Subject: Painting arm for our wall-mounted booths

Hello,

We build spray booths for small coating shops and sell them from a catalogue. Many customers now want a robot but have no floor space for one. We need a six-axis painting robot arm that mounts on the booth wall, hangs downwards and swings 60 degrees to each side. We expect to take 400 a year.

It must carry 5 kg and reach 1,256 mm from its first axis to the wrist centre. The three main axes must run at 185°/s and the wrist axes at 360, 410 and 500°/s. The wrist must hold load moments of 8, 8 and 3 N m. Repeatability of ±0.2 mm is enough for spraying. Everything on the wall together may weigh 180 kg.

The wall has two beams with four M12 bolts coming through from behind, 520 mm apart in height and 320 mm across. Whatever lies against the beams must fit within 700 by 450 mm. The tool flange must follow ISO 9409-1-31.5-4-M5. Our spray gun is 32 mm in diameter, 450 mm long and weighs 0.7 kg; it needs three 8 mm hoses.

The booth is a zone 1 area, full of solvent and paint mist. Our cabinet and air unit stand outside. The unit flushes the arm at 0.3 MPa for five minutes, then holds 0.04 MPa, following IEC 60079-2. We want at least five changes of air in that time. Two 40 mm conduits arrive, the signal one with a MIL-DTL-5015 shell 32 plug, and two 8 mm air tubes. The supply is 200 V three-phase, 1.5 kW.

Our fitters must be able to do the regular greasing without opening any sealed space.

We are aiming for 15,000 euros an arm from your works, without the cabinet. How you make it and where you buy is up to you.

Kind regards,
Product manager, spray booths

## Design

**What the wall and the payload ask**

1. **Load cases.** Estimated link masses are 39.5 kg for the turret, 14.5 lower arm, 17.7 elbow, 7.6 forearm and 1.6 wrist. Stretched out level with 5 kg at the flange, the first axis must hold 9.81 × (39.5×0.10 + 14.5×0.46 + 17.7×0.76 + 7.6×1.02 + 1.6×1.27 + 5×1.34) ≈ 400 N m. The arm hangs at zero, so at 60° this falls to 400 × sin 60° ≈ 345 N m. The same sum gives about 270 N m at the shoulder and 70 N m at the elbow.

2. **Reach.** The shoulder lies 200 mm off the first axis, the lower arm is 520 mm long, and the wrist centre is 515 mm along and 150 mm across from the elbow: 200 + 520 + √(515² + 150²) = 1,256 mm. The 150 mm offset puts the roll drive beside the elbow drive, not through it.

**Keeping solvent away from sparks**

3. **The castings are the enclosure.** Separately flameproof motors would still leave encoders, plugs and cables to protect. The customer's air unit is there anyway, so the hollow links form connected, pressurised rooms. Five 4 mm tubes carry air to the far ends of the blind rooms, and it sweeps back to the return. Each 0.6 mm orifice passes an estimated 10.6 l/min, so 5 × 10.6 × 5 min = 265 l flushes about 33 l eight times. A relief valve opens at 0.05 MPa.

4. **Power is joined inside.** Power cores enter through a barrier gland and reach a terminal block in the purged room. Only intrinsically safe signals are plugged outside. Paint and gun air stay in outside hoses, so a burst hose cannot fill a room.

**Torque with a cable passage through the joint**

5. **Swivel and shoulder.** Both use the same 1 kW, 3.18 N m motor, which serves the price. A motor on the axis would block the harness, and a 32.54:1 hollow reducer alone gives only 3.18 × 32.54 × 0.8 = 83 N m. The motors therefore sit 55 mm off the axis and drive through gears:
   - Swivel: 19 to 91 teeth, 155.8:1 in all, 395 N m rated, 4,810 rpm.
   - Shoulder: 18 to 70 teeth, 142.2:1 in all, 340 N m rated, limited by its 343 N m reducer class, 4,390 rpm.

   The gears come before the reducer, so their play is divided: 0.16 mm at 45.5 mm radius, over 32.54, gives 0.14 mm at full reach.

6. **Elbow.** A 400 W motor sits directly on a 121:1 cycloidal reducer: 1.27 × 121 × 0.82 = 126 N m. A hollow unit of the shoulder's size would weigh 8.4 kg against 4.9 kg, 720 mm from the first axis. The solid unit wins, and the cables go round it through a cast duct that turns in an 80 mm bearing.

7. **Roll.** A 200 W motor drives a 50:1 hollow strain wave unit whose input drag is 0.45 N m. A 1:1 belt would leave (0.64 − 0.45) × 50 × 0.8 = 7.6 N m, short of 8. With 28 to 40 teeth it is 18 N m at 4,290 rpm.

8. **Bend and twist.** Two 100 W motors lie across the forearm and drive by belts. A twist motor in the wrist would need purge air and cables through a joint that bends 145° each way. The belts, with a bevel pair on the bend axis, keep both out of it. The reducers limit the axes to 14 and 7 N m, at 5,470 and 4,170 rpm. The gun on its bracket asks about 5.3 N m: 9.81 × (0.38×0.248 + 0.42×0.40 + 0.70×0.40).

9. **Holding and bearings.** The brakes hold 4 × 155.8 = 623 N m at the swivel, 569 at the shoulder and 157 at the elbow. The reducers' own angular contact bearings carry the three main links. Stretched straight out from the wall, the arm tilts the first one with an estimated 450 N m, which the supplier must confirm.

**Links that are beam, duct and pressure vessel**

10. **A356 sand castings.** Twelve pieces are cast. At 400 a year and this price, metal dies for twelve castings do not pay, and welded boxes would need seams tested for leaks. Cores form the cable ways. Draft, fillets, feed ribs to heavy rims and 2 to 3 mm of machining stock follow from the process. At its slimmest the lower arm is a 7 mm wall round about 124 by 57 mm. Even the full 1,180 N m swivel peak across it gives about 35 MPa.

11. **Stops that yield first.** A 20 mm S355 pin, caught 18 mm from its seat, bends at 20³/6 × 345 / 18 = 26 kN. Swivel and shoulder each have one; the elbow's is 16 mm and bends at about 13 kN. The pin is meant to give way before the castings, and is then renewed. If only the controller held the swivel to 60°, a fault could swing the arm into a fitter standing beside it. Two lugs cast on the base therefore catch the swivel's pin at about 63° on either side, where full stretch asks 400 × sin 63° ≈ 356 N m of the rated 395. They run down the wall of the reducer's cup to the foot and are about 27 mm thick at that wall. With only their top 35 mm counted, 26 kN caught 19 mm out gives about 116 MPa, below the 165 MPa at which the cast metal yields.

12. **Wall plate.** S235, 600 × 400 × 25.4 mm, about 48 kg, with blind M12 threads for the beam bolts. The base sits on four M16 bolts and two 12 mm dowels.

**Seals, cables and grease**

13. **Seals.** FKM resists hydrocarbon solvents, but ketones and esters swell it, so the thinners in use must be checked. Lip seals sit at moving joints, O-rings at pilots and round covers, flat gaskets under the other covers.

14. **Cable twist.** The cables are rated for 360° a metre. The swivel has 0.48 m free for 60°, or 125°/m. The shoulder has 0.37 m for 120°, or 324°/m, and the roll 0.55 m for 190°, or 345°/m. The roll is only 4% inside the rating, so its free length must be measured on the first arm and its cables tested in twist.

15. **Grease.** Each cycloidal reducer has a nipple and a plugged outlet outside the purged rooms; the swivel's outlet is reached through a hole in the base with that axis at zero. The bevel gears have two plugs, and the strain wave units are greased for life.

**How the pieces are made**

- Large castings: sand cast with cores, milled, drilled in jigs, painted.
- Side covers and wrist body: milled 6061-T6.
- Flat plates, round covers and gaskets: laser-cut, so no dies are needed.
- Gears: 16MnCr5, turned, hobbed, case-hardened, ground in the bore.
- Cable tubes, pivot parts and duct sleeve: C45, turned, with seal tracks and seats ground.
- Gun bracket: 6061-T6, left bare so that it is earthed.
- Bought: motors, reducers, bearings, seals, belts, bevel gears, plugs, gland and valve.

**Order of assembly**

1. Fit seals, reducer and stop pin to the turret; screw it to the base; add the swivel motor.
2. Add the shoulder drive, then the lower arm.
3. Build the elbow with its drive on the bench; fit it, then its duct.
4. Build forearm and wrist on the bench; join them to the elbow.
5. Hang the roll belt, insert its motor 4 mm nearer the reducer, slide it out to tension.
6. Wire the connector plate on the bench; thread the cables one at a time and clip them.
7. Close the covers, mount the arm on its plate, add the gun.
8. Grease with the outlets open, test for leaks, and set each encoder with gauge pins in the 4 mm holes.

**Check against the brief**

- Payload 5 kg: drive torque met within ±60°, about 345 against 395 N m, on estimated masses; the tilting load on the first reducer is to be confirmed.
- Swing of 60° each way: met; the base's lugs stop the joint at about 63°.
- Reach: met, 1,256 mm.
- Speeds of 185, 360, 410 and 500°/s: met by the ratios, the fastest motor turning at 5,470 of 6,000 rpm; holding them under full load is to be tested.
- Wrist moments: met, 18, 14 and 7 N m against 8, 8 and 3.
- Repeatability ±0.2 mm: to be tested.
- Mass: met, 160 of 180 kg with plate and gun.
- Wall area: met, 600 × 400 mm within 700 × 450. Beam bolts, tool flange, gun, hoses, conduits and air tubes: met, with M12 threads at 520 × 320 mm, four M5 on a 31.5 mm circle, clips for the 32 × 450 mm gun, three 8 mm hoses, a shell 32 socket, a gland for 40 mm conduit and two 8 mm fittings.
- Five air changes: about eight expected, to be tested. IEC 60079-2: to be tested.
- Supply 1.5 kW: to be tested; the motors total 2.8 kW but do not all run at full load together. Lifting the stretched arm at 185°/s near 60° takes 345 × 3.23 / 0.8 ≈ 1.4 kW at the swivel alone, so the power over a spraying cycle must be worked out first, and the controller must limit speeds if it is too high.
- Greasing from outside: met.
- 400 a year: served by sand casting and laser cutting.
- Price of 15,000 euros: not costed; bought units, castings and labour must be added up before release. The shared main motor, sand castings and repeated covers serve it.

**Trade-offs**

- The swivel's two lugs add about 0.33 kg to the base, and a wider swing would need another casting. They guard only the space beyond them: nobody may stand within the swing while the motors have power. Whether the booth's doors cut that power through the cabinet's stop circuit is still to be asked of the buyer.
- Bend motion also turns the twist belt, and the controller must correct it.
- Changing the roll belt means drawing back the forearm's cables.

design.py (build123d, millimetres) builds the pieces and their assembly, and ends with product, the parts list, where each made piece names the folder of its shop programs. Part 1 of 5:

FILE: design.py
"""Six-axis painting robot, 5 kg payload and 1256 mm reach, on a wall plate, with its applicator."""

import math
from bisect import bisect
from functools import cache
from itertools import accumulate
from typing import NamedTuple

from build123d import *


# ---- Axes. Each link has its own frame: X forward, Y along the shoulder's axis, Z away from the wall.
SWIVEL_HEIGHT = 895.6  # above the nozzle's tip
SHOULDER_X, SHOULDER_Z = 200, 300
ARM_LENGTH, ROLL_Z, WRIST_X, FLANGE_X = 520, 150, 515, 87
POSE = {"swivel": -16, "shoulder": -7, "elbow": -22, "roll": 0, "bend": 75, "twist": -18}
# Lugs and stop pins catch the swivel, the shoulder and the elbow just past these ranges
RANGE = {"swivel": (-60, 60), "shoulder": (-65, 120), "elbow": (-70, 140),
         "roll": (-190, 190), "bend": (-145, 145), "twist": (-360, 360)}

# ---- Shop standards
PIPE = 9.73  # G1/8
PITCH = {3: 0.5, 4: 0.7, 5: 0.8, 6: 1, 8: 1.25, PIPE: 0.907, 10: 1.5, 12: 1.75, 16: 2}
TAP_DRILL = {3: 2.5, 4: 3.3, 5: 4.2, 6: 5, 8: 6.8, PIPE: 8.8, 10: 8.5, 12: 10.2, 16: 14}
CLEAR = {3: 3.4, 4: 4.5, 5: 5.5, 6: 6.6, 8: 9, 10: 11, 16: 18}
SPOT = {3: 6.2, 4: 7.6, 5: 9.5, 6: 11.5, 8: 14.5}
HEAD = {3: (5.5, 2.5), 4: (7, 3), 5: (8.5, 4), 6: (10, 5), 8: (13, 6), 10: (16, 8), 16: (24, 14)}  # ISO 4762: head, key
STOCK, DRAFT, LEAD, DOWEL_SLIP, CLOCKING_D, PRESS, JOURNAL, NIP = 3, 1.2, 0.5, 0.03, 8.3, 0.06, 0.006, 0.02
EDGE_BREAK = 0.3  # round the castings' machined faces, which are drawn sharp
FEED_RIB_W, FLOOR_RIB_W = 22, 26  # ribs inside the castings' thin walls, through which the risers feed heavy rims and pads
GASKET, SQUEEZED = 1, 0.8
RING_GROOVE = {1.5: (2.1, 1.15), 2: (2.7, 1.55)}  # width and depth for an O-ring's cord
THIN_SHEET, THICK_SHEET = 3.04, 4.76
GALLERY_D, PORT_DEPTH, GREASE_INSET = 5, 10.5, 13  # grease ways: bore, R1/8 thread, and how far inside a reducer's output they run
GAUGE_D, GAUGE_DEPTH, ELBOW_GAUGE_ANGLE = 4, 6, 22  # reamed holes for the pins of the mastering gauges

# ---- Wall plate, base and connection box
PLATE_L, PLATE_W, PLATE_T, PLATE_X = 600, 400, 25.4, -24
FOOT_L, FOOT_W, FOOT_T, FOOT_PAD_Z, FOOT_PITCH = 320, 304, 20, 36, 260
CUP_R, CUP_Z, CUP_WALL = 130, 158, 9
PEDESTAL_R, SWIVEL_SEAL_D, SWIVEL_SEAL_Z = 82, 200, 68
TAIL_X, TAIL_W, DECK_Z = -326, 248, 130
BOX_X, BOX_L, BOX_W, BOX_H, BOX_RIM, BOX_SLOPE = -268, 108, 244, 37, 14, 38
PANEL_Z, PANEL_W, PANEL_H, PANEL_T, PANEL_RIM = 64, 236, 120, 9.53, 18
SOCKET_D, SOCKET_FLANGE, SOCKET_SQUARE, SOCKET_THREAD, SOCKET_PITCH = 44.5, 57, 44.45, 50.8, 25.4 / 18  # MIL-DTL-5015 shell 32
ENTRY_L, GLAND_THREAD, GLAND_PITCH, GLAND_STUD_L, GLAND_NUT_T = 102, 40, 1.5, 18, 5  # EN 60423 M40
# On the connector plate's inner face, in the purged room
TERMINALS_L, TERMINALS_W, TERMINALS_H, HARNESS_PLUG_X, HARNESS_PLUG_H, CORES_X = 76, 35, 24, -17, 12, 21
EARTH_BAR_L, EARTH_BAR_W, EARTH_BAR_H, EARTH_BAR_PITCH, EAR_T, PANEL_TAP = 62, 14, 10, 5.5, 4, 5.3
DISTRIBUTOR_D, DISTRIBUTOR_H, TUBE_SOCKET_L, ORIFICE_D, PURGE_TUBE_D = 24, 26, 13, 0.6, 4
ROUND_COVER_D, ROUND_COVER_T, ROUND_GRIP, ROUND_RING_D, ROUND_OPENING_D, FLOOR_RECESS = 164, 6.35, 4, 136, 128, 9.5
BOARD_L, BOARD_W, BOARD_T, BOARD_Y, SPACER_H, BATTERY_Y = 56, 84, 1.6, 18, 8, 86
GUIDE_X, GUIDE_L, GUIDE_H, GUIDE_FOOT, GUIDE_Y, GUIDE_Z = -15, 76, 86, 26, 163, 22
SADDLE_T, SADDLE_H = 6, 13


# ---- Main drives (swivel and shoulder), measured from the reducer's output face
class MainDrive(NamedTuple):
    output_d: float
    body_d: float
    flange_d: float
    pilot_d: float
    bore_d: float
    case_circle: float
    output_circle: float
    heads: float
    seat: float
    end: float
    motor_at: float
    ratio: float
    module: float
    wheel_teeth: int
    pinion_teeth: int
    grease_angle: float

    way_d = property(lambda size: size.bore_d - 5)
    wheel_at = property(lambda size: size.end + 2)
    bulkhead_at = property(lambda size: size.end + 18)
    floor_at = property(lambda size: size.bulkhead_at + 11)
    bearing_at = property(lambda size: size.wheel_at + WHEEL_SHOULDER)
    seals_at = property(lambda size: size.bearing_at + WHEEL_BEARING_W + 1 + TUBE_SEAL_W)  # the backs of the tube's two seals
    collar_at = property(lambda size: size.seals_at + TUBE_SEAL_W + 3)
    pinion_l = property(lambda size: size.motor_at - size.wheel_at - 3)
    case_screws = property(lambda size: ring(12, size.case_circle, 15))
    output_screws = property(lambda size: ring(8, size.output_circle, 22.5))
    dowel = property(lambda size: [(size.output_circle / 2, 0)])
    grease = property(lambda size: [polar(size.output_d / 2 - GREASE_INSET, size.grease_angle)])


SWIVEL = MainDrive(output_d=150, body_d=175, flange_d=222, pilot_d=182, bore_d=57, case_circle=208, output_circle=104,
                   heads=26, seat=48, end=68, motor_at=121, ratio=32.54, module=1, wheel_teeth=91, pinion_teeth=19, grease_angle=-90)
SHOULDER = MainDrive(output_d=120, body_d=148, flange_d=180, pilot_d=150, bore_d=43, case_circle=166, output_circle=92,
                     heads=20, seat=42, end=57, motor_at=114, ratio=36.57, module=1.25, wheel_teeth=70, pinion_teeth=18, grease_angle=90)
MOTOR_OFFSET, BACKLASH, CASE_RING_AT = 55, 0.08, 7
WHEEL_W, WHEEL_BORE_D, TUBE_D, TUBE_BORE_D, TUBE_FOOT, OUTPUT_WALL = 10, 46, 35, 31, 12, 13
WHEEL_SPIGOT_L, WHEEL_WAY_D, WHEEL_SHOULDER, WHEEL_SHOULDER_D = 5, 38, 12, 48.6
WHEEL_JOURNAL_D, WHEEL_BEARING_D, WHEEL_BEARING_W = 45, 58, 7  # bearing 6809
# The reducer locates the wheel, so this bearing floats: tight on the wheel, sliding in the turret, before a shoulder for its outer ring alone
WHEEL_SEAT_D, WHEEL_FLOAT, WHEEL_RELIEF_D = WHEEL_BEARING_D + 0.02, 0.2, 55
TUBE_SEAL_D, TUBE_SEAL_W = 47, 7
WASHER_D, WASHER_T = 20, 2  # ISO 7089 M10
PINION_W, PINION_HUB_D, PINION_HUB_L, PINION_BORE_L, PINION_GRIP = 11.5, 34, 26, 24, 17
KEY_W, KEYWAY_R, KEYWAY_L, RELIEF_D, RELIEF_W = 6, 12.3, 17, 25, 2  # DIN 6885 for a shaft of 19
SWIVEL_Z, SWIVEL_MOTOR_ANGLE, SHOULDER_Y = 53, 150, -110

# ---- Turret and its domes
NECK_R, SKIRT_R, SKIRT_Z, RIM_R, RIM_Z, RIM_OPENING_R = 113, 168, 168, 129, 286, 103
DOME_FLANGE_R, DOME_R, DOME_TOP_R, DOME_H, DOME_FLANGE_T, DOME_WALL = 120, 105, 68, 65, 8, 5
BARREL_X, BARREL_R, BARREL_Y, BARREL_OPENING_R, SHROUD_R = 216, 109, 145, 89, 102
BARREL_RIBS = (-90, 0, 90)  # angles of the feed ribs
SHOULDER_DOME_W, SHOULDER_DOME_H, SHOULDER_FLANGE_R = 184, 96, 111
LUG_X, LUG_Y, LUG_Z, LUG_L, LUG_H, LUG_T = -6, 156, 252, 68, 42, 42
SADDLE_X, SADDLE_Z, SHOULDER_PAD_Z = 66, 236, 413
SWIVEL_STOP_R, SHOULDER_STOP_R, SHOULDER_STOP_ANGLE, ELBOW_STOP_R, OVERRUN = 146, 117, 52, 93.5, 3
# A runaway bends a stop pin at 26 kN, which takes up 170 J in 7 mm and spares the castings; the pin is then renewed
STOP_PIN_D, STOP_SEAT_L, STOP_SLEEVE_D, STOP_SLEEVE_L, STOP_HEAD_D, STOP_HEAD_L, STOP_BOSS_D, STOP_LEVER = 20, 38, 26, 27, 23, 3, 44, 18
ELBOW_PIN_D, ELBOW_PIN_SEAT_L, ELBOW_SLEEVE_D, ELBOW_PIN_HEAD_D, ELBOW_BOSS_D = 16, 32, 22, 19, 32
STOP_SLEEVE_NIP = 0.5  # by which a sleeve is stretched over its pin
ELBOW_LUG_R, ELBOW_LUG_ARC, ELBOW_LUG_TIP_ARC = 102, 55, 10
STOP_LUG_R, STOP_LUG_ARC, STOP_LUG_TIP_ARC, STOP_LUG_W = 126, 22, 8, 34
BASE_LUG_R, BASE_LUG_ARC, BASE_LUG_TIP_ARC = 155, 17, 7  # clear of the grease window and the hose guard
RIB_R, RIB_Y, RIB_W, RIB_END = 112, -72, 10, 42  # the rib round the shoulder's shroud, and the angle at which it ends
OUTLET_ANGLE, OUTLET_R, OUTLET_W = 52, 108, 22  # the block beside it, with the grease outlet

# ---- Lower arm. Rows: along the arm, back, front, outer side, inner side
ARM_PARTING, ARM_WALL, HUB_R, HUB_Y, HEAD_R, HEAD_Y = -127, 7, 100, -180, 77, -143
HUB_RIBS = (-90, 0, 90)  # angles of the feed ribs in both hubs, from the arm's ends
ARM_ROWS = [(20, -86, 93, -174, -112), (110, -60, 95, -173, -112), (260, -52, 82, -164, -103),
            (420, -58, 66, -143, -86), (505, -66, 66, -139, -84)]

# ---- Elbow drive, measured from the reducer's output face
ELBOW_Y, ELBOW_RATIO, ELBOW_GREASE_ANGLE = -80, 121, -30
ELBOW_OUTPUT_D, ELBOW_BODY_D, ELBOW_FLANGE_D, ELBOW_PILOT_D = 100, 122, 145, 124
ELBOW_HEADS, ELBOW_SEAT, ELBOW_END, ELBOW_MOTOR_AT = 20, 38, 65, 125

# ---- Elbow housing, its covers and the cable duct
ELBOW_PARTING, ELBOW_R, ELBOW_SHROUD_R, ELBOW_RIM_Y, ELBOW_DOME_R, ELBOW_DOME_H = 22, 91, 82, 131, 73, 82
ELBOW_RIBS = [(-45, 98), (70, ELBOW_DOME_R - 2), (180, ELBOW_DOME_R - 2)]  # feed ribs: angle and inner radius
CASE_REAR, CASE_FRONT, CASE_LEFT, CASE_RIGHT, CASE_HALF, CASE_RIM, REAR_COVER_H = -19, 120, -60, 100, 57, 12, 28
CASE_SHOULDER, CASE_NOSE = 79, [(0, 0), (16, 0.08), (32, 0.42), (44, 1)]  # along the nose, and how far it is drawn in
VALVE_PLATE = (104, 70, 5)  # length, width and corner
DUCT_X, DUCT_Z, DUCT_R, DUCT_Y, DUCT_RIM_Y, DUCT_HUB_R, DUCT_COVER_H = 27, 159, 43, -165, -181, 72, 22
SLEEVE_D, DUCT_BEARING_D, DUCT_BEARING_W, DUCT_SEAL_W = 80, 100, 10, 7  # bearing 6816
SLEEVE_BORE_D, SLEEVE_Y, SLEEVE_L, TUBE_RING_D = 70, -156, 31, 72

# ---- Roll drive, measured from the reducer's fixed face
ROLL_X, ROLL_RATIO, ROLL_WALL = 92, 50, 8
ROLL_BODY_D, ROLL_SPIGOT_D, ROLL_FLANGE_D, ROLL_PILOT_D, ROLL_SHAFT_D, ROLL_BORE_D = 70, 48, 90, 60, 25, 21
ROLL_HEADS, ROLL_SEAT, ROLL_RING_AT, GUARD_HEAD_D, GUARD_BORE_D = 21, 43, 38, 26, 18
GUARD_AT, GUARD_L, NECK_WAY_D, NECK_WALL_X = ROLL_SEAT + 13, 84, 23, 152
COIL_R, COIL_PITCH, COIL_ARC, COIL_END_X = 30, 15, 540, 222  # the wrist's cables lie in a coil round the roll's axis

# ---- Forearm and wrist
FOREARM_NECK_X, FOREARM_NECK_R, FORK_X, FORK_HALF, FORK_R = 122, 51, 388, 36.5, 12
COLLAR_R, COLLAR_X = 52.5, 135
SIDE_REAR_X, SIDE_WAIST_X, SIDE_R, CHEEK_R, SIDE_RIM, SIDE_CROWN = 203, 400, 49, 45, 9.5, 1.3
CHEEK_Y, LEDGE_Y, SIDE_Y, SIDE_COVER_T, SIDE_COVER_EDGE = 46.5, 50, 61, 10, 5
WRIST_R, WRIST_HALF, WRIST_NOSE_X, TWIST_X = 40, 35.5, 46, 72
SMALL_OUTPUT_D, SMALL_BODY_D, SMALL_FLANGE_D, SMALL_PILOT_D, SMALL_SEAT, SMALL_END = 38, 56, 70, 36, 20, 26
BEND_RATIO, TWIST_RATIO, SHAFT_D, SHAFT_FLAT, MITRE_TEETH, MITRE_BACK = 80, 50, 8, 3.5, 20, 20
CAP_L, PIVOT_SEAT_D, SMALL_RING_AT = 23, 36.98, 16.5
BEND_Y = CHEEK_Y - SMALL_SEAT
PIVOT_END = BEND_Y + SMALL_END
SHAFT_SHOULDER_D, SHIM_T, SHAFT_SEAL_D, SHAFT_SEAL_W, SHAFT_SEALS_AT = 10, 1, 14, 3, (30, PIVOT_END - 9)

# ---- Belts, 3 mm pitch
BELT_PITCH, BELT_W, PULLEY_TEETH, PULLEY_W, PULLEY_RIM, PULLEY_AT = 3, 6, 32, 9.5, 1.5, 6
ROLL_BELT_W, ROLL_MOTOR_TEETH, ROLL_PULLEY_TEETH, ROLL_PULLEY_W = 9, 28, 40, 11
GROOVE_D, GROOVE_DEPTH = 1.8, 1.2
ROLL_SPAN, BEND_SPAN, TWIST_SPAN, ROLL_MOTOR_X = 55.2, 165, 244.5, 63
MOTOR_PLATE_L, MOTOR_PLATE_W, PLATE_TRAVEL = 72, 44, 2
ROLL_PLATE_TRAVEL, ROLL_SLACK, SEAT_AT, SEAT_RUN = 3, 4, 33.5, 13  # the roll motor goes in ROLL_SLACK nearer the reducer
WINDOW_L, WINDOW_W, WINDOW_R, WINDOW_X, VALVE_PAD_T = 66, 50, 12, -3, 15  # under the valve plate, for a finger and the belt's gauge

# ---- Servo motors: square, pilot, bolt circle, screw, shaft, its length, flange, brake, encoder
ROLL_FRAME = "short 60"
FRAME = {80: (80, 70, 90, 6, 19, 28, 8, 36, 24), 60: (60, 50, 70, 5, 14, 30, 6, 36, 24), ROLL_FRAME: (60, 50, 70, 5, 14, 16, 6, 36, 24),
         40: (40, 30, 46, 4, 8, 16, 5, 28, 20)}
STATOR_L, BELTED = {80: 106, 60: 80, ROLL_FRAME: 44, 40: 56}, (ROLL_FRAME, 40)
POWER_PLUG, WRIST_PLUG, SIGNAL_PLUG = (21, 36), (12, 24), (9.5, 22)  # diameter and length; none enters another's socket
PLUG_IN, SOCKET_L, LATCH_AT, LATCH_L, LATCH_H = 8, 14, 4, 2, 0.35
MOTOR_PILOT_L, LUG_SHEET, LUG_BARREL = 3, 0.8, 9
HARNESS_D = {"base": 28, "turret": 25, "arm": 22, "forearm": 15}  # it thins as the motors' cables leave it
CLIP_ARM, SHORT_CLIP_ARM, SHORT_POST, ROLL_POST_L, MID_POST, LONG_POST = 32.5, 15, 20, 55, 70, 90

# ---- Tool
BAR_W, BAR_T, BAR_L, ADAPTER_T = 38.1, 12.7, 292, 15
UPRIGHT_ABOVE, UPRIGHT_BELOW, GUN_D, GUN_ABOVE, GUN_BELOW, BAND_AT = 230, 90, 32, 200, 250, (-62, 36)


def ring(count, d, start=0):
    """Places on a bolt circle."""
    return [polar(d / 2, start + k * 360 / count) for k in range(count)]


def polar(r, angle):
    return r * math.cos(math.radians(angle)), r * math.sin(math.radians(angle))


def grid(xs, ys):
    return [(x, y) for x in xs for y in ys]


def square(dx, dy):
    return grid((-dx / 2, dx / 2), (-dy / 2, dy / 2))


# ---- Hole patterns
FOOT_BOLTS, FOOT_DOWELS = square(FOOT_PITCH, FOOT_PITCH), square(170, 270)
PLATE_HOLES = grid((PLATE_X - 260, PLATE_X + 260), (-160, 160))
BOX_SCREWS = grid((-47, 47), (-112, -38, 38, 112))
PANEL_SCREWS = grid((-109, -36, 36, 109), (-51, 51))
PANEL_SOCKETS, PANEL_PORTS, SOCKET_SCREWS = [(-72, 4), (72, 4)], [(-22, 26), (22, 26)], square(SOCKET_SQUARE, SOCKET_SQUARE)
TERMINALS_SCREWS, EARTH_BAR_SCREWS, PURGE_OUTLETS = [(-28, -22), (28, 22)], [(-26.5, 0), (26.5, 0)], ring(5, 15, 126)
EARTH_BAR_WAYS = grid([(k - 3.5) * EARTH_BAR_PITCH for k in range(8)], (-3.5, 3.5))
DRAIN = [(BOX_X - 8, -72)]
ROUND_SCREWS, GUIDE_SCREWS = ring(6, 150, 30), [(-24, -18), (24, -18)]
BOARD_SCREWS, BATTERY_SCREWS = square(46, 74), [(-33, 0), (33, 0)]
WHEEL_SCREWS = ring(6, 58)
DOME_SCREWS, SHOULDER_DOME_SCREWS = ring(8, 225, 22.5), ring(4, 198)
LUG_SCREWS, PAD_SCREWS = [(-21, 0), (21, 0)], [(-14, 0), (14, 0)]
ELBOW_CASE_SCREWS, ELBOW_OUTPUT_SCREWS = ring(12, 135, 15), ring(6, 70)
ELBOW_DOWEL, ELBOW_GREASE = [(0, -35)], [polar(ELBOW_OUTPUT_D / 2 - GREASE_INSET, ELBOW_GREASE_ANGLE)]
ELBOW_DOME_SCREWS = [(74, -70), *(polar(80.5, a) for a in (40, 120, 200, 270))]
REAR_SCREWS = [(-51, -48), (20, -51), (91, -48), (82, 39), (20, 51), (-51, 48)]
TUBE_SCREWS = ring(4, 52, 45)
DUCT_SCREWS = [*(polar(DUCT_HUB_R - 7, a) for a in (0, 160, 230, 300)),
               *((DUCT_X + x, DUCT_Z + z) for x, z in (polar(DUCT_R - 6, a) for a in (0, 80, 160)))]
VALVE_PLATE_SCREWS, VALVE_PORTS = square(88, 54), [(-29, 17), (24, 10)]
TEST_PORT = [(-41, -20)]
ROLL_FIXED_SCREWS, ROLL_OUTPUT_SCREWS = ring(8, 62, 22.5), ring(8, 80, 22.5)
PLATE_SLOTS, ROLL_PLATE_SLOTS = [(-28, 0), (28, 0)], [(-36, 6), (36, 6)]
SIDE_SCREWS = [(x, side * z) for x, z in ((172.2, 30.8), (235, 43.5), (298, 43.5), (392, 43.5), (472, 41), (549.2, 19.8)) for side in (-1, 1)]
JACKING_HOLE = [(253, -43.5)]
SMALL_CASE_SCREWS, BEND_OUTPUT_SCREWS = ring(8, 63, 22.5), ring(6, 23)
TWIST_OUTPUT_SCREWS = [polar(15, a) for a in (75, 105, 165, 195, 255, 285)]
TOOL_SCREWS, TOOL_DOWEL, TOOL_PILOT_D, TOOL_RECESS_D = ring(4, 31.5, 45), [(15.75, 0)], 40, 20  # ISO 9409-1-31.5-4-M5
BAR_SCREWS, CENTRE = [(0, -11), (0, 11)], [(0, 0)]


# ---- Faces. A face's normal points out of the metal, toward the heads of its screws.
def facing_x(x, y=0, z=0, way=1):
    return Plane((x, y, z), x_dir=(0, 1, 0), z_dir=(way, 0, 0))


def facing_y(y, x=0, z=0, way=1):
    return Plane((x, y, z), x_dir=(1, 0, 0), z_dir=(0, way, 0))


def facing_z(z, x=0, y=0, way=1):
    return Plane((x, y, z), x_dir=(1, 0, 0), z_dir=(0, 0, way))


def back(face, offset=0):
    """The face that looks the other way, so far along the first one's normal."""
    return Plane(face.offset(offset).origin, x_dir=face.x_dir, z_dir=-face.z_dir)


def moved(face, x=0, y=0, z=0, angle=0):
    return Plane(face.location * Pos(x, y, z) * Rot(0, 0, angle))


def radial(face, r, angle, z=0):
    """The face that looks away from another one's axis."""
    return Plane(moved(face, z=z, angle=angle).location * facing_x(r).location)


def flipped(spots):
    """A pattern as the face opposite sees it."""
    return [(x, -y) for x, y in spots]


XY = Plane.XY
DECK, PANEL = facing_z(DECK_Z, BOX_X), facing_x(TAIL_X, 0, PANEL_Z, -1)
TAIL_PAD, GUIDE_PAD = moved(facing_y(TAIL_W / 2 - 3.5, -292, 62), angle=90), facing_z(GUIDE_Z, GUIDE_X, GUIDE_Y)
FLOOR = facing_z(FLOOR_RECESS, way=-1)
# In the connector plate's own frame; the seats of its earth lug and of the earth bar are left bare of paint
TERMINALS, EARTH_BAR, PANEL_EARTH = moved(back(XY), -8, -14.5), moved(back(XY), 63, -32), moved(back(XY), 40, 31, angle=-90)
SWIVEL_OUTPUT = facing_z(SWIVEL_Z)
SWIVEL_DRIVE, SHOULDER_DRIVE = moved(SWIVEL_OUTPUT, angle=SWIVEL_MOTOR_ANGLE), facing_y(SHOULDER_Y, SHOULDER_X, SHOULDER_Z)
TURRET_RIM, BARREL_RIM = facing_z(RIM_Z), facing_y(BARREL_Y, BARREL_X, SHOULDER_Z)
LUG_PADS = [facing_y(side * LUG_Y, LUG_X, LUG_Z, side) for side in (1, -1)]
SADDLE_PAD, SHOULDER_PAD = moved(facing_y(LUG_Y, SADDLE_X, SADDLE_Z), angle=90), facing_z(SHOULDER_PAD_Z, BARREL_X - 12, 17)
SWIVEL_STOP = facing_z(SKIRT_Z - 7, SWIVEL_STOP_R, way=-1)
SHOULDER_OUTPUT, HUB_RIM = facing_y(SHOULDER_Y), facing_y(HUB_Y, way=-1)
ELBOW_OUTPUT, HEAD_RIM = facing_y(ELBOW_Y, 0, ARM_LENGTH), facing_y(HEAD_Y, 0, ARM_LENGTH, -1)
SHOULDER_STOP = facing_y(SHOULDER_Y + 2, *polar(SHOULDER_STOP_R, 90 - SHOULDER_STOP_ANGLE))
ELBOW_STOP = facing_y(ELBOW_Y + 2, 0, ARM_LENGTH - ELBOW_STOP_R)
ELBOW_DRIVE, ELBOW_RIM, ELBOW_PAD = facing_y(ELBOW_Y), facing_y(ELBOW_RIM_Y), moved(facing_x(-ELBOW_R - 4, 31, 0, -1), angle=90)
REAR_RIM, ROLL_DRIVE = facing_x(CASE_REAR, 0, ROLL_Z, -1), facing_x(ROLL_X, 0, ROLL_Z)
ROLL_MOTOR = moved(facing_x(ROLL_MOTOR_X, ROLL_SPAN, ROLL_Z, -1), angle=90)
VALVE_PAD = facing_z(ROLL_Z + CASE_HALF + 5, 52, 8)
TUBE_END, DUCT_RIM = facing_y(DUCT_Y, DUCT_X, DUCT_Z, -1), facing_y(DUCT_RIM_Y, way=-1)
ROLL_OUTPUT = facing_x(ROLL_X)
SIDES = [facing_y(side * SIDE_Y, way=side) for side in (1, -1)]
CHEEKS = [facing_y(side * CHEEK_Y, WRIST_X, way=side) for side in (1, -1)]
BEND_MOTOR = moved(facing_y(LEDGE_Y, WRIST_X - BEND_SPAN, way=-1), angle=90)
TWIST_MOTOR = moved(facing_y(-LEDGE_Y, WRIST_X - TWIST_SPAN), angle=-90)
BEND_DRIVE, TWIST_DRIVE, TOOL_FACE = facing_y(BEND_Y), facing_x(TWIST_X, way=-1), facing_x(FLANGE_X)
PIVOT = facing_y(0, way=-1)
# Feet of the posts that carry the harness clips; each clip's arm runs along its face's X
BASE_POST = moved(XY, BOX_X + 21, -56, 44, 90)  # cast on, under the window of the connection box
ARM_POST = moved(back(SHOULDER_OUTPUT, -OUTPUT_WALL), -CLIP_ARM, CLIP_ARM)
TURRET_POSTS = [moved(SWIVEL_OUTPUT, 71, 3, SWIVEL.floor_at, 120), moved(SHOULDER_DRIVE, -22, 55, SHOULDER.floor_at, -125)]
ELBOW_POST = moved(back(ROLL_DRIVE, -ROLL_WALL), -33, CLIP_ARM + ROLL_Z - DUCT_Z, angle=-90)
DUCT_POST = moved(moved(DUCT_RIM, angle=math.degrees(math.atan2(DUCT_Z, DUCT_X))), 37, -CLIP_ARM, DUCT_RIM_Y - DUCT_Y, 90)
ROLL_POST = moved(XY, 48, SHORT_CLIP_ARM, ROLL_Z - ROLL_POST_L, -90)
FOREARM_POST = moved(facing_y(8 - LEDGE_Y, COIL_END_X + 2 + SHORT_CLIP_ARM), angle=180)
# Each casting's earth point, left bare of paint; the lug points along its face's X
BASE_EARTH, TURRET_EARTH = moved(DECK, 22, -31, angle=-90), moved(SWIVEL_OUTPUT, 46, -34, SWIVEL.floor_at, 144)
ARM_EARTH = moved(back(SHOULDER_OUTPUT, -OUTPUT_WALL), CLIP_ARM, -CLIP_ARM, angle=135)
ELBOW_EARTH, FOREARM_EARTH = moved(back(ROLL_DRIVE, -ROLL_WALL), -33, -23, angle=-45), moved(facing_y(LEDGE_Y, 310, 30), angle=90)
# Outside: the terminal for the booth's bonding conductor, and those of the lead that bridges the wrist
BASE_BOND, FOREARM_BOND = moved(facing_z(GUIDE_Z, -62, -138), angle=180), moved(facing_z(1 - SIDE_R, 394, -43, -1), angle=60)
POST_BOND, GUN_BOND = moved(back(XY), 0, UPRIGHT_ABOVE - 15, angle=90), moved(radial(XY, GUN_D / 2 - 1, 180, 15 - GUN_ABOVE), angle=-90)
LUG_NECK = Plane((7, 0, 2.2), x_dir=(0, 1, 0), z_dir=(1, 0, 1))
# Grease goes in at the link on the reducer's output, through the reducer and out beside its input gear, all outside the purged rooms.
# Each port: its face, and the length of its gallery
SWIVEL_INLET = radial(SWIVEL_OUTPUT, CUP_R - 1, SWIVEL.grease_angle, -5.5), 70
SHOULDER_INLET = radial(SHOULDER_OUTPUT, HUB_R, SHOULDER.grease_angle, -OUTPUT_WALL / 2), 56
ELBOW_INLET = radial(ELBOW_OUTPUT, HEAD_R - 0.5, ELBOW_GREASE_ANGLE, -OUTPUT_WALL / 2), 43
SWIVEL_OUTLET = radial(SWIVEL_OUTPUT, NECK_R, SWIVEL.grease_angle, SWIVEL.end + 8), 29
SHOULDER_OUTLET = radial(SHOULDER_DRIVE, OUTLET_R, OUTLET_ANGLE - 90, SHOULDER.end + 8), 40
ELBOW_OUTLET = radial(ELBOW_DRIVE, ELBOW_SHROUD_R - 0.5, 90, ELBOW_END + 3), 28
CUP_WINDOW, CUP_WINDOW_D = SWIVEL_OUTLET[0].offset(CUP_R - NECK_R), 20  # over the outlet when the swivel is at zero
MITRE_PORTS = [(radial(PIVOT, WRIST_R, angle, -8), 25) for angle in (100, -100)]
# With an axis at zero, the two pins of its gauge enter one hole in each of its links, and the encoder is set
GAUGE_HOLES = {
    "base": [radial(XY, CUP_R - 3, -90, 147)],
    "turret": [radial(XY, NECK_R, -90, 147), radial(SHOULDER_DRIVE, SHROUD_R - 1, 0, 50)],
    "lower arm": [radial(SHOULDER_OUTPUT, HUB_R, 0, -5), radial(ELBOW_OUTPUT, HEAD_R - 0.5, ELBOW_GAUGE_ANGLE, -5)],
    "elbow": [radial(ELBOW_DRIVE, ELBOW_SHROUD_R - 1, ELBOW_GAUGE_ANGLE, 46), radial(ROLL_DRIVE, -CASE_LEFT, 180, 18)],
    "forearm": [radial(ROLL_OUTPUT, FOREARM_NECK_R, -90, 52), radial(CHEEKS[0], CHEEK_R + 0.5, 90, -5)],
    "wrist": [radial(PIVOT, WRIST_R, -90, -20)],
}
CAP_GAUGE_HOLE = [(31.5, 0)]  # in line with the tool flange's dowel hole


# ---- Sketches
def outline(*corners):
    """A sketch through corners (x, y), rounded where a radius follows."""
    points, runs = [Vector(*c[:2]) for c in corners], []
    for k, (corner, p) in enumerate(zip(corners, points)):
        if len(corner) == 2:
            runs.append([p])
            continue
        a, b = (points[k - 1] - p).normalized(), (points[(k + 1) % len(points)] - p).normalized()
        half = math.acos(a.dot(b)) / 2
        leg, rise = corner[2] / math.tan(half), corner[2] / math.sin(half) - corner[2]
        runs.append([p + a * leg, p + (a + b).normalized() * rise, p + b * leg])
    return joined(runs)


def joined(runs):
    """A sketch of arcs (three points) and corners (one), with straights between them."""
    edges = []
    for run, following in zip(runs, runs[1:] + runs[:1]):
        if len(run) == 3:
            edges.append(Edge.make_three_point_arc(*run))
        if (run[-1] - following[0]).length > 1e-6:
            edges.append(Edge.make_line(run[-1], following[0]))
    face = Face(Wire(edges))
    return face if face.normal_at().Z > 0 else joined([run[::-1] for run in runs[::-1]])


def wrap(*circles):
    """The sketch that a band makes round circles (x, y, r), taken anticlockwise."""
    leave = [math.degrees(math.atan2(b[1] - a[1], b[0] - a[0]) - math.acos((a[2] - b[2]) / math.dist(a[:2], b[:2])))
             for a, b in zip(circles, circles[1:] + circles[:1])]
    return joined([[Vector(x, y) + Vector(*polar(r, leave[k - 1] + f * ((leave[k] - leave[k - 1]) % 360))) for f in (0, 0.5, 1)]
                   for k, (x, y, r) in enumerate(circles)])


def disc(d, x=0, y=0):
    return Face(Wire.make_circle(d / 2, facing_z(0, x, y)))


def oblong(length, width, r=0, x=0, y=0):
    return outline(*((x + i * length / 2, y + j * width / 2, r)[:3 if r else 2] for i, j in ((-1, -1), (1, -1), (1, 1), (-1, 1))))


def polygon(sides, across_flats):
    return outline(*ring(sides, across_flats / math.cos(math.pi / sides), 180 / sides))


def teardrop(r, corner):
    """A circle drawn out to one rounded corner."""
    return joined([[Vector(*polar(r, a)) for a in (0, 135, 270)],
                   [Vector(r - corner, corner - r) + Vector(*polar(corner, a)) for a in (270, 315, 360)]])


def sector(inner, outer, first, last):
    """A piece of a ring, between two angles."""
    angles = (first, (first + last) / 2, last)
    return joined([[Vector(*polar(outer, a)) for a in angles], [Vector(*polar(inner, a)) for a in angles[::-1]]])


def spur_teeth(module, teeth):
    """Involute teeth of 20 degrees."""
    pitch = module * teeth / 2
    base, root, tip = pitch * math.cos(math.radians(20)), pitch - 1.25 * module, pitch + module
    start, runs = max(base, root), []
    flank = [(r, tooth_half_angle(r, module, teeth, BACKLASH)) for r in (start, (start + tip) / 2, tip)]
    for k in range(teeth):
        rising, falling = ([Vector(*polar(r, k * 360 / teeth + side * a)) for r, a in flank] for side in (-1, 1))
        runs += [[rising[0] * (root / start)], rising, falling[::-1], [falling[0] * (root / start)]]
    return joined(runs)


def tooth_half_angle(r, module, teeth, backlash):
    pitch, pressure = module * teeth / 2, math.radians(20)
    there = math.acos(min(pitch * math.cos(pressure) / r, 1))
    return math.degrees((math.pi * module / 2 - backlash) / (2 * pitch) + math.tan(pressure) - pressure - math.tan(there) + there)


# ---- Features. Each works on the part that is being built.
def pad(face, sketch, height):
    extrude(face * sketch, height, dir=face.z_dir)


def pocket(face, sketch, depth):
    extrude(face * sketch, depth, dir=-face.z_dir, mode=Mode.SUBTRACT)


def skim(face, sketch, height=2 * STOCK):
    """Takes a casting's stock off, down to the face."""
    pocket(face.offset(height), sketch, height)


def turn(face, *profile, mode=Mode.ADD):
    """Revolves (radius, height, corner radius) about the face's normal."""
    revolve(face * (Plane.XZ * outline(*profile)), Axis(face.origin, face.z_dir), mode=mode)


def drill(face, spots, d, depth):
    extrude([face * disc(d, x, y) for x, y in spots], depth, dir=-face.z_dir, mode=Mode.SUBTRACT)


def tap(face, spots, size, depth):
    """Blind threads, with the core hole three pitches deeper."""
    drill(face, spots, TAP_DRILL[size], depth + 3 * PITCH[size])
    drill(face, spots, size, depth)


def ream(face, spots, d, depth):
    drill(face, spots, round(d - 0.2, 1), depth + 1.5)
    drill(face, spots, d, depth)


def twist_drill(face, d, depth):
    """A hole that ends in the drill's point."""
    turn(face, (0, 0), (d / 2, 0), (d / 2, -depth), (0, -depth - 0.3 * d), mode=Mode.SUBTRACT)


def grease_port(face, length):
    tap(face, CENTRE, PIPE, PORT_DEPTH)
    twist_drill(face, GALLERY_D, length)


def gauge_holes(link, depth=GAUGE_DEPTH):
    for face in GAUGE_HOLES[link]:
        twist_drill(face, GAUGE_D, depth)


def earth_point(face):
    skim(face, disc(20), 3)
    tap(face, CENTRE, 5, 8.5)


def stop_seat(face, d=STOP_PIN_D, depth=STOP_SEAT_L):
    skim(face, disc(STOP_BOSS_D + 4))
    bore(face, (d, depth, LEAD))


def counterbore(seat, spots, size, grip, height):
    """Clearance holes under a screw's seat, and room for its head above."""
    drill(seat.offset(height), spots, SPOT[size], height)
    drill(seat, spots, CLEAR[size], grip)


def bore(face, *steps):
    """A stepped bore: (diameter, depth, lead-in chamfer) from the mouth inward."""
    profile, mouth = [(0, 0)], 0
    for d, depth, *lead in steps:
        profile += [(d / 2 + lead[0], mouth), (d / 2, mouth - lead[0])] if lead else [(d / 2, mouth)]
        profile.append((d / 2, mouth := -depth))
    turn(face, *profile, (0, mouth), mode=Mode.SUBTRACT)


def ring_groove(d, z, cord):
    """The groove for an O-ring in a spigot."""
    width, depth = RING_GROOVE[cord]
    pocket(facing_z(z + width / 2), disc(d + 2) - disc(d - 2 * depth), width)


def face_groove(face, d, cord):
    """The groove for an O-ring between two faces."""
    width, depth = RING_GROOVE[cord]
    pocket(face, disc(d + width) - disc(d - width), depth)


def ring_recess(pilot_d):
    """The step at a bore's mouth for an O-ring of 1.5 that lies round a pilot."""
    return pilot_d + 2 * RING_GROOVE[1.5][0], RING_GROOVE[1.5][1]


def drafted(sketch, above, below=0, edge=0, taper=DRAFT):
    """A body that tapers away from its parting on both sides, with rounded far edges."""
    with BuildPart() as body:
        for height, way in ((above, 1), (below, -1)):
            if height:
                half = Solid.extrude_taper(sketch, (0, 0, height), taper)
                half = half.fillet(edge, half.faces().sort_by(Axis.Z)[-1].edges()) if edge else half
                add(half if way > 0 else half.mirror(XY))
    return body.part


def boss(face, sketch, above, below=0, edge=0, taper=DRAFT, mode=Mode.ADD):
    add(face.location * drafted(sketch, above, below, edge, taper), mode=mode)


def feed_rib(face, angle, inner, outer, depth, width=FEED_RIB_W):
    """Leaves a rib standing in a casting's room: between two radii about the face's normal, and so far down from the face."""
    pocket(moved(face, angle=angle), oblong(outer - inner, width, 4, (inner + outer) / 2), depth)


def blend(body, radius):
    """Fillets the corners that the last feature has made."""
    fillet(body.edges(Select.NEW), radius)


def section(z, x0, x1, y0, y1, mid, power=4.5):
    """The lower arm's outline at z: two half ovals that lean in from the parting."""
    x, half, edges = (x0 + x1) / 2, (x1 - x0) / 2, []
    for high in (y1 - mid, y0 - mid):
        lean = math.tan(math.radians(3)) * abs(high)
        turns = [k * math.pi / 400 for k in range(401)]
        rise = [abs(math.sin(t)) ** (2 / power) if 0 < k < 400 else 0 for k, t in enumerate(turns)]
        fine = [Vector(x + (half - lean * r) * math.copysign(abs(math.cos(t)) ** (2 / power), math.cos(t)), mid + high * r, z)
                for t, r in zip(turns, rise)]
        run = [0, *accumulate(math.hypot((b.X - a.X) / half, (b.Y - a.Y) / high) for a, b in zip(fine, fine[1:]))]
        spots = [(bisect(run, s := run[-1] * k / 16) - 1, s) for k in range(1, 16)]
        points = [fine[0], *(fine[i] + (fine[i + 1] - fine[i]) * ((s - run[i]) / (run[i + 1] - run[i])) for i, s in spots), fine[-1]]
        ways = [Vector(-lean, way * high, 0) * (run[-1] / 16) for way in (1, -1)]
        edges.append(Edge.make_spline(points, ways, parameters=list(range(17)), scale=False))
    return Wire(edges)


def arm_beam(wall=0):
    return Solid.make_loft([section(z, x0 + wall, x1 - wall, y0 + wall, y1 - wall, (y0 + y1) / 2 if wall else ARM_PARTING)
                            for z, x0, x1, y0, y1 in ARM_ROWS])


def motor_screws(frame):
    return ring(4, FRAME[frame][2], 45)[::2 if frame == 40 else 1]


# ---- Wall plate, base and connection box
def make_wall_plate():
    with BuildPart() as plate:
        pad(XY, oblong(PLATE_L, PLATE_W, 6, PLATE_X), PLATE_T)
        top = facing_z(PLATE_T)
        drill(top, FOOT_BOLTS, 16, PLATE_T)
        ream(top, FOOT_DOWELS[::3], 12, 14)
        chamfer(plate.faces().sort_by(Axis.Z)[-1].edges(), LEAD)
        drill(top, FOOT_DOWELS, CLEAR[6], PLATE_T)
        tap(back(XY), PLATE_HOLES, 12, 16)  # for the bolts that come through the wall beams
        chamfer(plate.faces().sort_by(Axis.Z)[0].edges(), LEAD)
    return plate.part


def tail_plan(inset, end):
    half, waist = TAIL_W / 2 - inset, 96 - inset
    side = [(end, half), (-200, half, 60), (-150, waist, 60), (-40, waist)]
    return outline(*side, *((x, -y, *r) for x, y, *r in side[::-1]))


def swivel_lug(side):
    """One of the base's two buttresses that meet the swivel's stop pin; the draft on its face adds a degree to the overrun"""
    spare = OVERRUN - 1 + math.degrees(math.asin(STOP_SLEEVE_D / 2 / SWIVEL_STOP_R))
    return stop_lug(side * (RANGE["swivel"][1] + spare), side, CUP_R - 3, BASE_LUG_R, BASE_LUG_ARC, BASE_LUG_TIP_ARC)


@cache
def base_outside():
    parting = facing_z(-STOCK)
    with BuildPart() as base:
        boss(parting, oblong(FOOT_L, FOOT_W, 24), FOOT_T + STOCK, edge=1.5, taper=2)
        for x, y in FOOT_BOLTS:
            boss(parting, disc(40, x, y), FOOT_PAD_Z + STOCK + 2, taper=3)
        boss(parting, disc(2 * CUP_R), CUP_Z + STOCK, edge=3)
        blend(base, 6)
        boss(parting, tail_plan(0, TAIL_X - 5), DECK_Z, edge=3)
        boss(DECK.offset(-8), oblong(BOX_L + 2, BOX_W - 8, 8), 8 + STOCK, taper=3)
        for side in (-1, 1):  # from the foot up, so that the pattern draws
            boss(facing_z(FOOT_T - 8), swivel_lug(side), SWIVEL_STOP.origin.Z - STOP_LEVER - FOOT_T + 8)
        boss(GUIDE_PAD.offset(-8), oblong(GUIDE_L, 14, 4, 0, -19), 10, taper=3)
        boss(BASE_BOND.offset(-4), disc(18), 6, taper=3)
    return base.part


@cache
def base_rooms():
    """The cup for the reducer, and the cable way from the tail to the swivel's axis"""
    inner, mouth, ceiling, shelf = CUP_R - CUP_WALL - 3, ROUND_OPENING_D / 2, SWIVEL_Z - OUTPUT_WALL, SWIVEL_SEAL_D / 2 - 4
    with BuildPart() as rooms:
        turn(XY, (0, -STOCK), (mouth, -STOCK), (mouth, 27, 3), (mouth + 5, 31, 3), (mouth + 5, ceiling + 2, 3), (mouth - 1, ceiling + 2, 2),
             (mouth - 3, ceiling - 2), (SWIVEL.way_d / 2 - STOCK, ceiling - 2), (SWIVEL.way_d / 2 - STOCK, SWIVEL_Z + 4), (0, SWIVEL_Z + 4))
        boss(facing_z(10), oblong(110, 96, 10, -155), 38, edge=5)
        pad(facing_x(-CUP_R), oblong(44, 28, 5, 0, 27), CUP_R - mouth + 5)
        with BuildPart(mode=Mode.PRIVATE) as tail:
            boss(facing_z(9), tail_plan(11, TAIL_X + 18), DECK_Z - 23, edge=6)
            pocket(facing_z(DECK_Z), disc(2 * CUP_R - 6), DECK_Z)
        add(tail.part)
        pad(PANEL.offset(-30), oblong(PANEL_W - 2 * PANEL_RIM, PANEL_H - 2 * PANEL_RIM, 10), 38)
        pad(DECK.offset(-24), oblong(64, 56, 10, 0, -68), 24 + STOCK)
        pocket(TAIL_PAD, oblong(44, 32, 6, 0, 8), 19)  # it runs into the connector plate's rim, which feeds it
        turn(BASE_POST, (0, 2), (7.5, 2), (9, -40), (0, -40), mode=Mode.SUBTRACT)
        turn(XY, (0, SWIVEL_Z + 4), (PEDESTAL_R, SWIVEL_Z + 4), (PEDESTAL_R + 2, 25, 6), (inner, 25, 6), (inner, SWIVEL_Z - 1, 4),
             (shelf, SWIVEL_Z - 1, 2), (shelf, SWIVEL_SEAL_Z, 2), (inner, SWIVEL_SEAL_Z, 4), (inner + 1, CUP_Z), (0, CUP_Z))
        pocket(moved(SWIVEL_OUTPUT, z=1, angle=SWIVEL.grease_angle), oblong(50, 16, 0, PEDESTAL_R + 20), 30)  # rib for the grease gallery
    return rooms.part


def output_seat(face, pilot_d, screws, dowel, grease, rim_d, heads_d):
    """A link's seat on a reducer's output: register, holes for the screws, the clocking dowel and the grease, and a flat for the washers."""
    skim(face.offset(2), disc(rim_d))
    bore(face.offset(2), (pilot_d, 2, LEAD))
    skim(back(face, -OUTPUT_WALL), disc(heads_d), 4)
    drill(face, screws, CLEAR[10], OUTPUT_WALL)
    drill(face, dowel, CLOCKING_D, 7)
    drill(face, grease, GALLERY_D - 0.5, 6)


def make_base():
    with BuildPart() as base:
        add(base_outside())
        add(base_rooms(), mode=Mode.SUBTRACT)
        skim(back(XY), oblong(800, 400))
        bore(back(XY), (ROUND_COVER_D + 4, FLOOR_RECESS))
        tap(FLOOR, ROUND_SCREWS, 5, 10)
        ream(back(XY), FOOT_DOWELS, 12, 11)
        drill(back(XY), FOOT_DOWELS, CLEAR[6], FOOT_T)  # to drive the dowels out
        drill(facing_z(9), DRAIN, PIPE, 9)
        drill(facing_z(FOOT_PAD_Z + STOCK), FOOT_BOLTS, 40, STOCK)
        drill(facing_z(FOOT_PAD_Z), FOOT_BOLTS, CLEAR[16], FOOT_PAD_Z)
        output_seat(SWIVEL_OUTPUT, SWIVEL.output_d, SWIVEL.output_screws, SWIVEL.dowel, SWIVEL.grease, 2 * PEDESTAL_R + 4, 127)
        bore(SWIVEL_OUTPUT, (SWIVEL.way_d, OUTPUT_WALL))
        skim(BASE_POST, disc(20))
        tap(BASE_POST, CENTRE, 5, 10)
        bore(facing_z(SWIVEL_SEAL_Z + 3), (SWIVEL_SEAL_D, 13))
        skim(DECK, oblong(BOX_L + 10, BOX_W))
        tap(DECK, BOX_SCREWS, 5, 8)
        tap(BASE_EARTH, CENTRE, 5, 8.5)
        tap(moved(DECK, 0, BOARD_Y), BOARD_SCREWS, 3, 7)
        tap(moved(DECK, 0, BATTERY_Y), BATTERY_SCREWS, 4, 8.5)
        skim(GUIDE_PAD, wrap((-GUIDE_L / 2, -17, 10), (GUIDE_L / 2, -17, 10)))
        tap(GUIDE_PAD, GUIDE_SCREWS, 5, 11)
        skim(PANEL, oblong(300, 200), 10)
        tap(PANEL, PANEL_SCREWS, 6, 12)
        skim(TAIL_PAD, oblong(52, 42, 10))
        tap(TAIL_PAD, PAD_SCREWS, 6, 12)
        earth_point(BASE_BOND)
        grease_port(*SWIVEL_INLET)
        drill(CUP_WINDOW, CENTRE, CUP_WINDOW_D, 2 * CUP_WALL)
        gauge_holes("base", CUP_WALL)
    return base.part


def flat_piece(sketch, thickness, spots, d, window=None):
    with BuildPart() as piece:
        pad(XY, sketch, thickness)
        drill(facing_z(thickness), spots, d, thickness)
        if window:
            pocket(facing_z(thickness), window, thickness)
    return piece.part


def make_round_cover():
    """Closes metal to metal, so that its groove sets the O-ring's squeeze"""
    with BuildPart() as cover:
        pad(XY, disc(ROUND_COVER_D), ROUND_COVER_T)
        counterbore(facing_z(ROUND_GRIP), ROUND_SCREWS, 5, ROUND_GRIP, ROUND_COVER_T)
        face_groove(back(XY), ROUND_RING_D, 2)
    return cover.part


def box_window():
    return oblong(BOX_L - 2 * BOX_RIM, BOX_W - 2 * BOX_RIM, 8)


@cache
def connection_box_casting():
    with BuildPart() as box:
        loft([facing_z(z) * oblong(BOX_L + grow + slope, BOX_W + grow, 8, slope / 2)
              for z, grow, slope in ((-2, 3, BOX_SLOPE), (5, 2.5, BOX_SLOPE), (BOX_H - 2, 0.3, 0), (BOX_H + 2, 0, 0))], ruled=True)
        boss(facing_z(BOX_H + 2), box_window(), 0, BOX_H + 4, taper=2, mode=Mode.SUBTRACT)
        loft([facing_z(z) * oblong(length, BOX_W - 14 - z / 5, 3, BOX_L / 2 - 1 + z / 20 + length / 2) for z, length in ((-2, 34), (22, 9))],
             mode=Mode.SUBTRACT)
    return box.part


def make_connection_box():
    with BuildPart() as box:
        add(connection_box_casting())
        for face in (back(XY), facing_z(BOX_H)):
            skim(face, oblong(300, 300))
        drill(facing_z(BOX_H), BOX_SCREWS, CLEAR[5], BOX_H)
    return box.part


def make_box_lid():
    return flat_piece(oblong(BOX_L, BOX_W, 8), THICK_SHEET, BOX_SCREWS, CLEAR[5])


def make_box_gasket():
    return flat_piece(oblong(BOX_L, BOX_W - 6, 6), GASKET, BOX_SCREWS, CLEAR[5], box_window())


def panel_taps():
    """All blind, so that no air gets out along a thread."""
    return [(facing_z(PANEL_T, *flipped(PANEL_SOCKETS)[0]), SOCKET_SCREWS), (TERMINALS, TERMINALS_SCREWS), (EARTH_BAR, EARTH_BAR_SCREWS),
            (PANEL_EARTH, CENTRE)]


def make_connector_plate():
    top = facing_z(PANEL_T)
    with BuildPart() as plate:
        add(flat_piece(oblong(PANEL_W, PANEL_H, 6), PANEL_T, PANEL_SCREWS, CLEAR[6]))
        for entry, d in zip(flipped(PANEL_SOCKETS), (SOCKET_D, GLAND_THREAD)):
            drill(top, [entry], d + 0.5, PANEL_T)
        for face, spots in panel_taps():
            tap(face, spots, 4, PANEL_TAP)
        drill(top, flipped(PANEL_PORTS), PIPE, PANEL_T)
    return plate.part


def make_connector_gasket():
    return flat_piece(oblong(PANEL_W, PANEL_H, 6), GASKET, PANEL_SCREWS, CLEAR[6], oblong(PANEL_W - 2 * PANEL_RIM, PANEL_H - 2 * PANEL_RIM, 10))


def make_hose_guard():
    t = THIN_SHEET
    with BuildPart() as guard:
        pad(facing_x(-GUIDE_L / 2), outline((-GUIDE_FOOT, 0), (0, 0, 2 * t), (0, GUIDE_H), (-t, GUIDE_H), (-t, t, t), (-GUIDE_FOOT, t)), GUIDE_L)
        drill(facing_z(t), GUIDE_SCREWS, CLEAR[5], t)
    return guard.part


# ---- Turret
def turret_web(inset):
    return outline((50, SKIRT_Z + 4 + inset), (150, SKIRT_Z + 4 + inset, 40), (245, 199 + inset, 12), (215, RIM_Z - 7 - inset, 12),
                   (50, RIM_Z - 7 - inset))


def dome_scoop():
    """The barrel is scooped out round the swivel's dome."""
    return disc(2 * DOME_FLANGE_R + 6)


def round_shroud(y):
    """A face across the shoulder's axis, on which angles count as the shoulder's do."""
    return moved(facing_y(y, SHOULDER_X, SHOULDER_Z), angle=-90)


def stop_lug(angle, way, shroud_r=SHROUD_R, tip_r=STOP_LUG_R, arc=STOP_LUG_ARC, tip_arc=STOP_LUG_TIP_ARC):
    """A buttress, struck on its radial face."""
    root = shroud_r - 6
    return outline(polar(root, angle), (*polar(tip_r, angle), 4), (*polar(tip_r, angle + way * tip_arc), 8), polar(root, angle + way * arc))


def stop_lug_angles():
    """Where the shoulder's stop pin meets its two lugs."""
    spare = OVERRUN + math.degrees(math.asin(STOP_SLEEVE_D / 2 / SHOULDER_STOP_R))
    return SHOULDER_STOP_ANGLE + RANGE["shoulder"][0] - spare, SHOULDER_STOP_ANGLE + RANGE["shoulder"][1] + spare

@cache
def turret_outside():
    barrel, seat = facing_y(0, BARREL_X, SHOULDER_Z), SWIVEL_Z + SWIVEL.seat - STOCK
    with BuildPart() as turret:
        turn(XY, (0, seat - 2), (SWIVEL.pilot_d / 2 - 3, seat - 2), (NECK_R, seat), (NECK_R, SKIRT_Z - 5, 4), (SKIRT_R, SKIRT_Z, 3),
             (SKIRT_R, SKIRT_Z + 22, 50), (RIM_R, RIM_Z - 4, 6), (DOME_FLANGE_R - 5, RIM_Z + STOCK), (0, RIM_Z + STOCK))
        turn(barrel, (0, -16), (BARREL_R - 1, -16, 10), (BARREL_R, 0), (BARREL_R - 2.8, BARREL_Y + STOCK), (0, BARREL_Y + STOCK))
        blend(turret, 6)
        turn(facing_y(0, SHOULDER_X, SHOULDER_Z), (0, SHOULDER_Y + 1), (SHROUD_R - 2.2, SHOULDER_Y + 1), (SHROUD_R, 0), (SHROUD_R - 12, 20), (0, 20))
        boss(Plane.XZ, turret_web(0), 22, 104, edge=8)
        boss(facing_y(0, LUG_X, LUG_Z), oblong(LUG_L + 10, LUG_T + 10, 9), LUG_Y + 2, LUG_Y + 2)
        blend(turret, 3)
        boss(SADDLE_PAD.offset(-LUG_Y), oblong(58, 46, 9), LUG_Y + 2, 10)
        blend(turret, 3)
        boss(facing_y(0, SHOULDER_PAD.origin.X, SHOULDER_PAD_Z - 12), oblong(54, 30, 4), 35, 2)
        turn(SWIVEL_STOP, (0, 2), (17.5, 2), (19.5, -12), (0, -12))
        (rear, front), lugs = stop_lug_angles(), round_shroud(SHOULDER_STOP.origin.Y + STOP_LEVER)
        boss(lugs.offset(STOP_LUG_W), stop_lug(rear, -1), 0, STOP_LUG_W)
        boss(round_shroud(0), stop_lug(front, 1), 0, -lugs.origin.Y)
        pad(round_shroud(RIB_Y), sector(SHROUD_R - 7, RIB_R, rear - 2, RIB_END), RIB_W)
        pad(SHOULDER_OUTLET[0].offset(-12), oblong(OUTLET_W, OUTLET_W, 4), 12)
    return turret.part
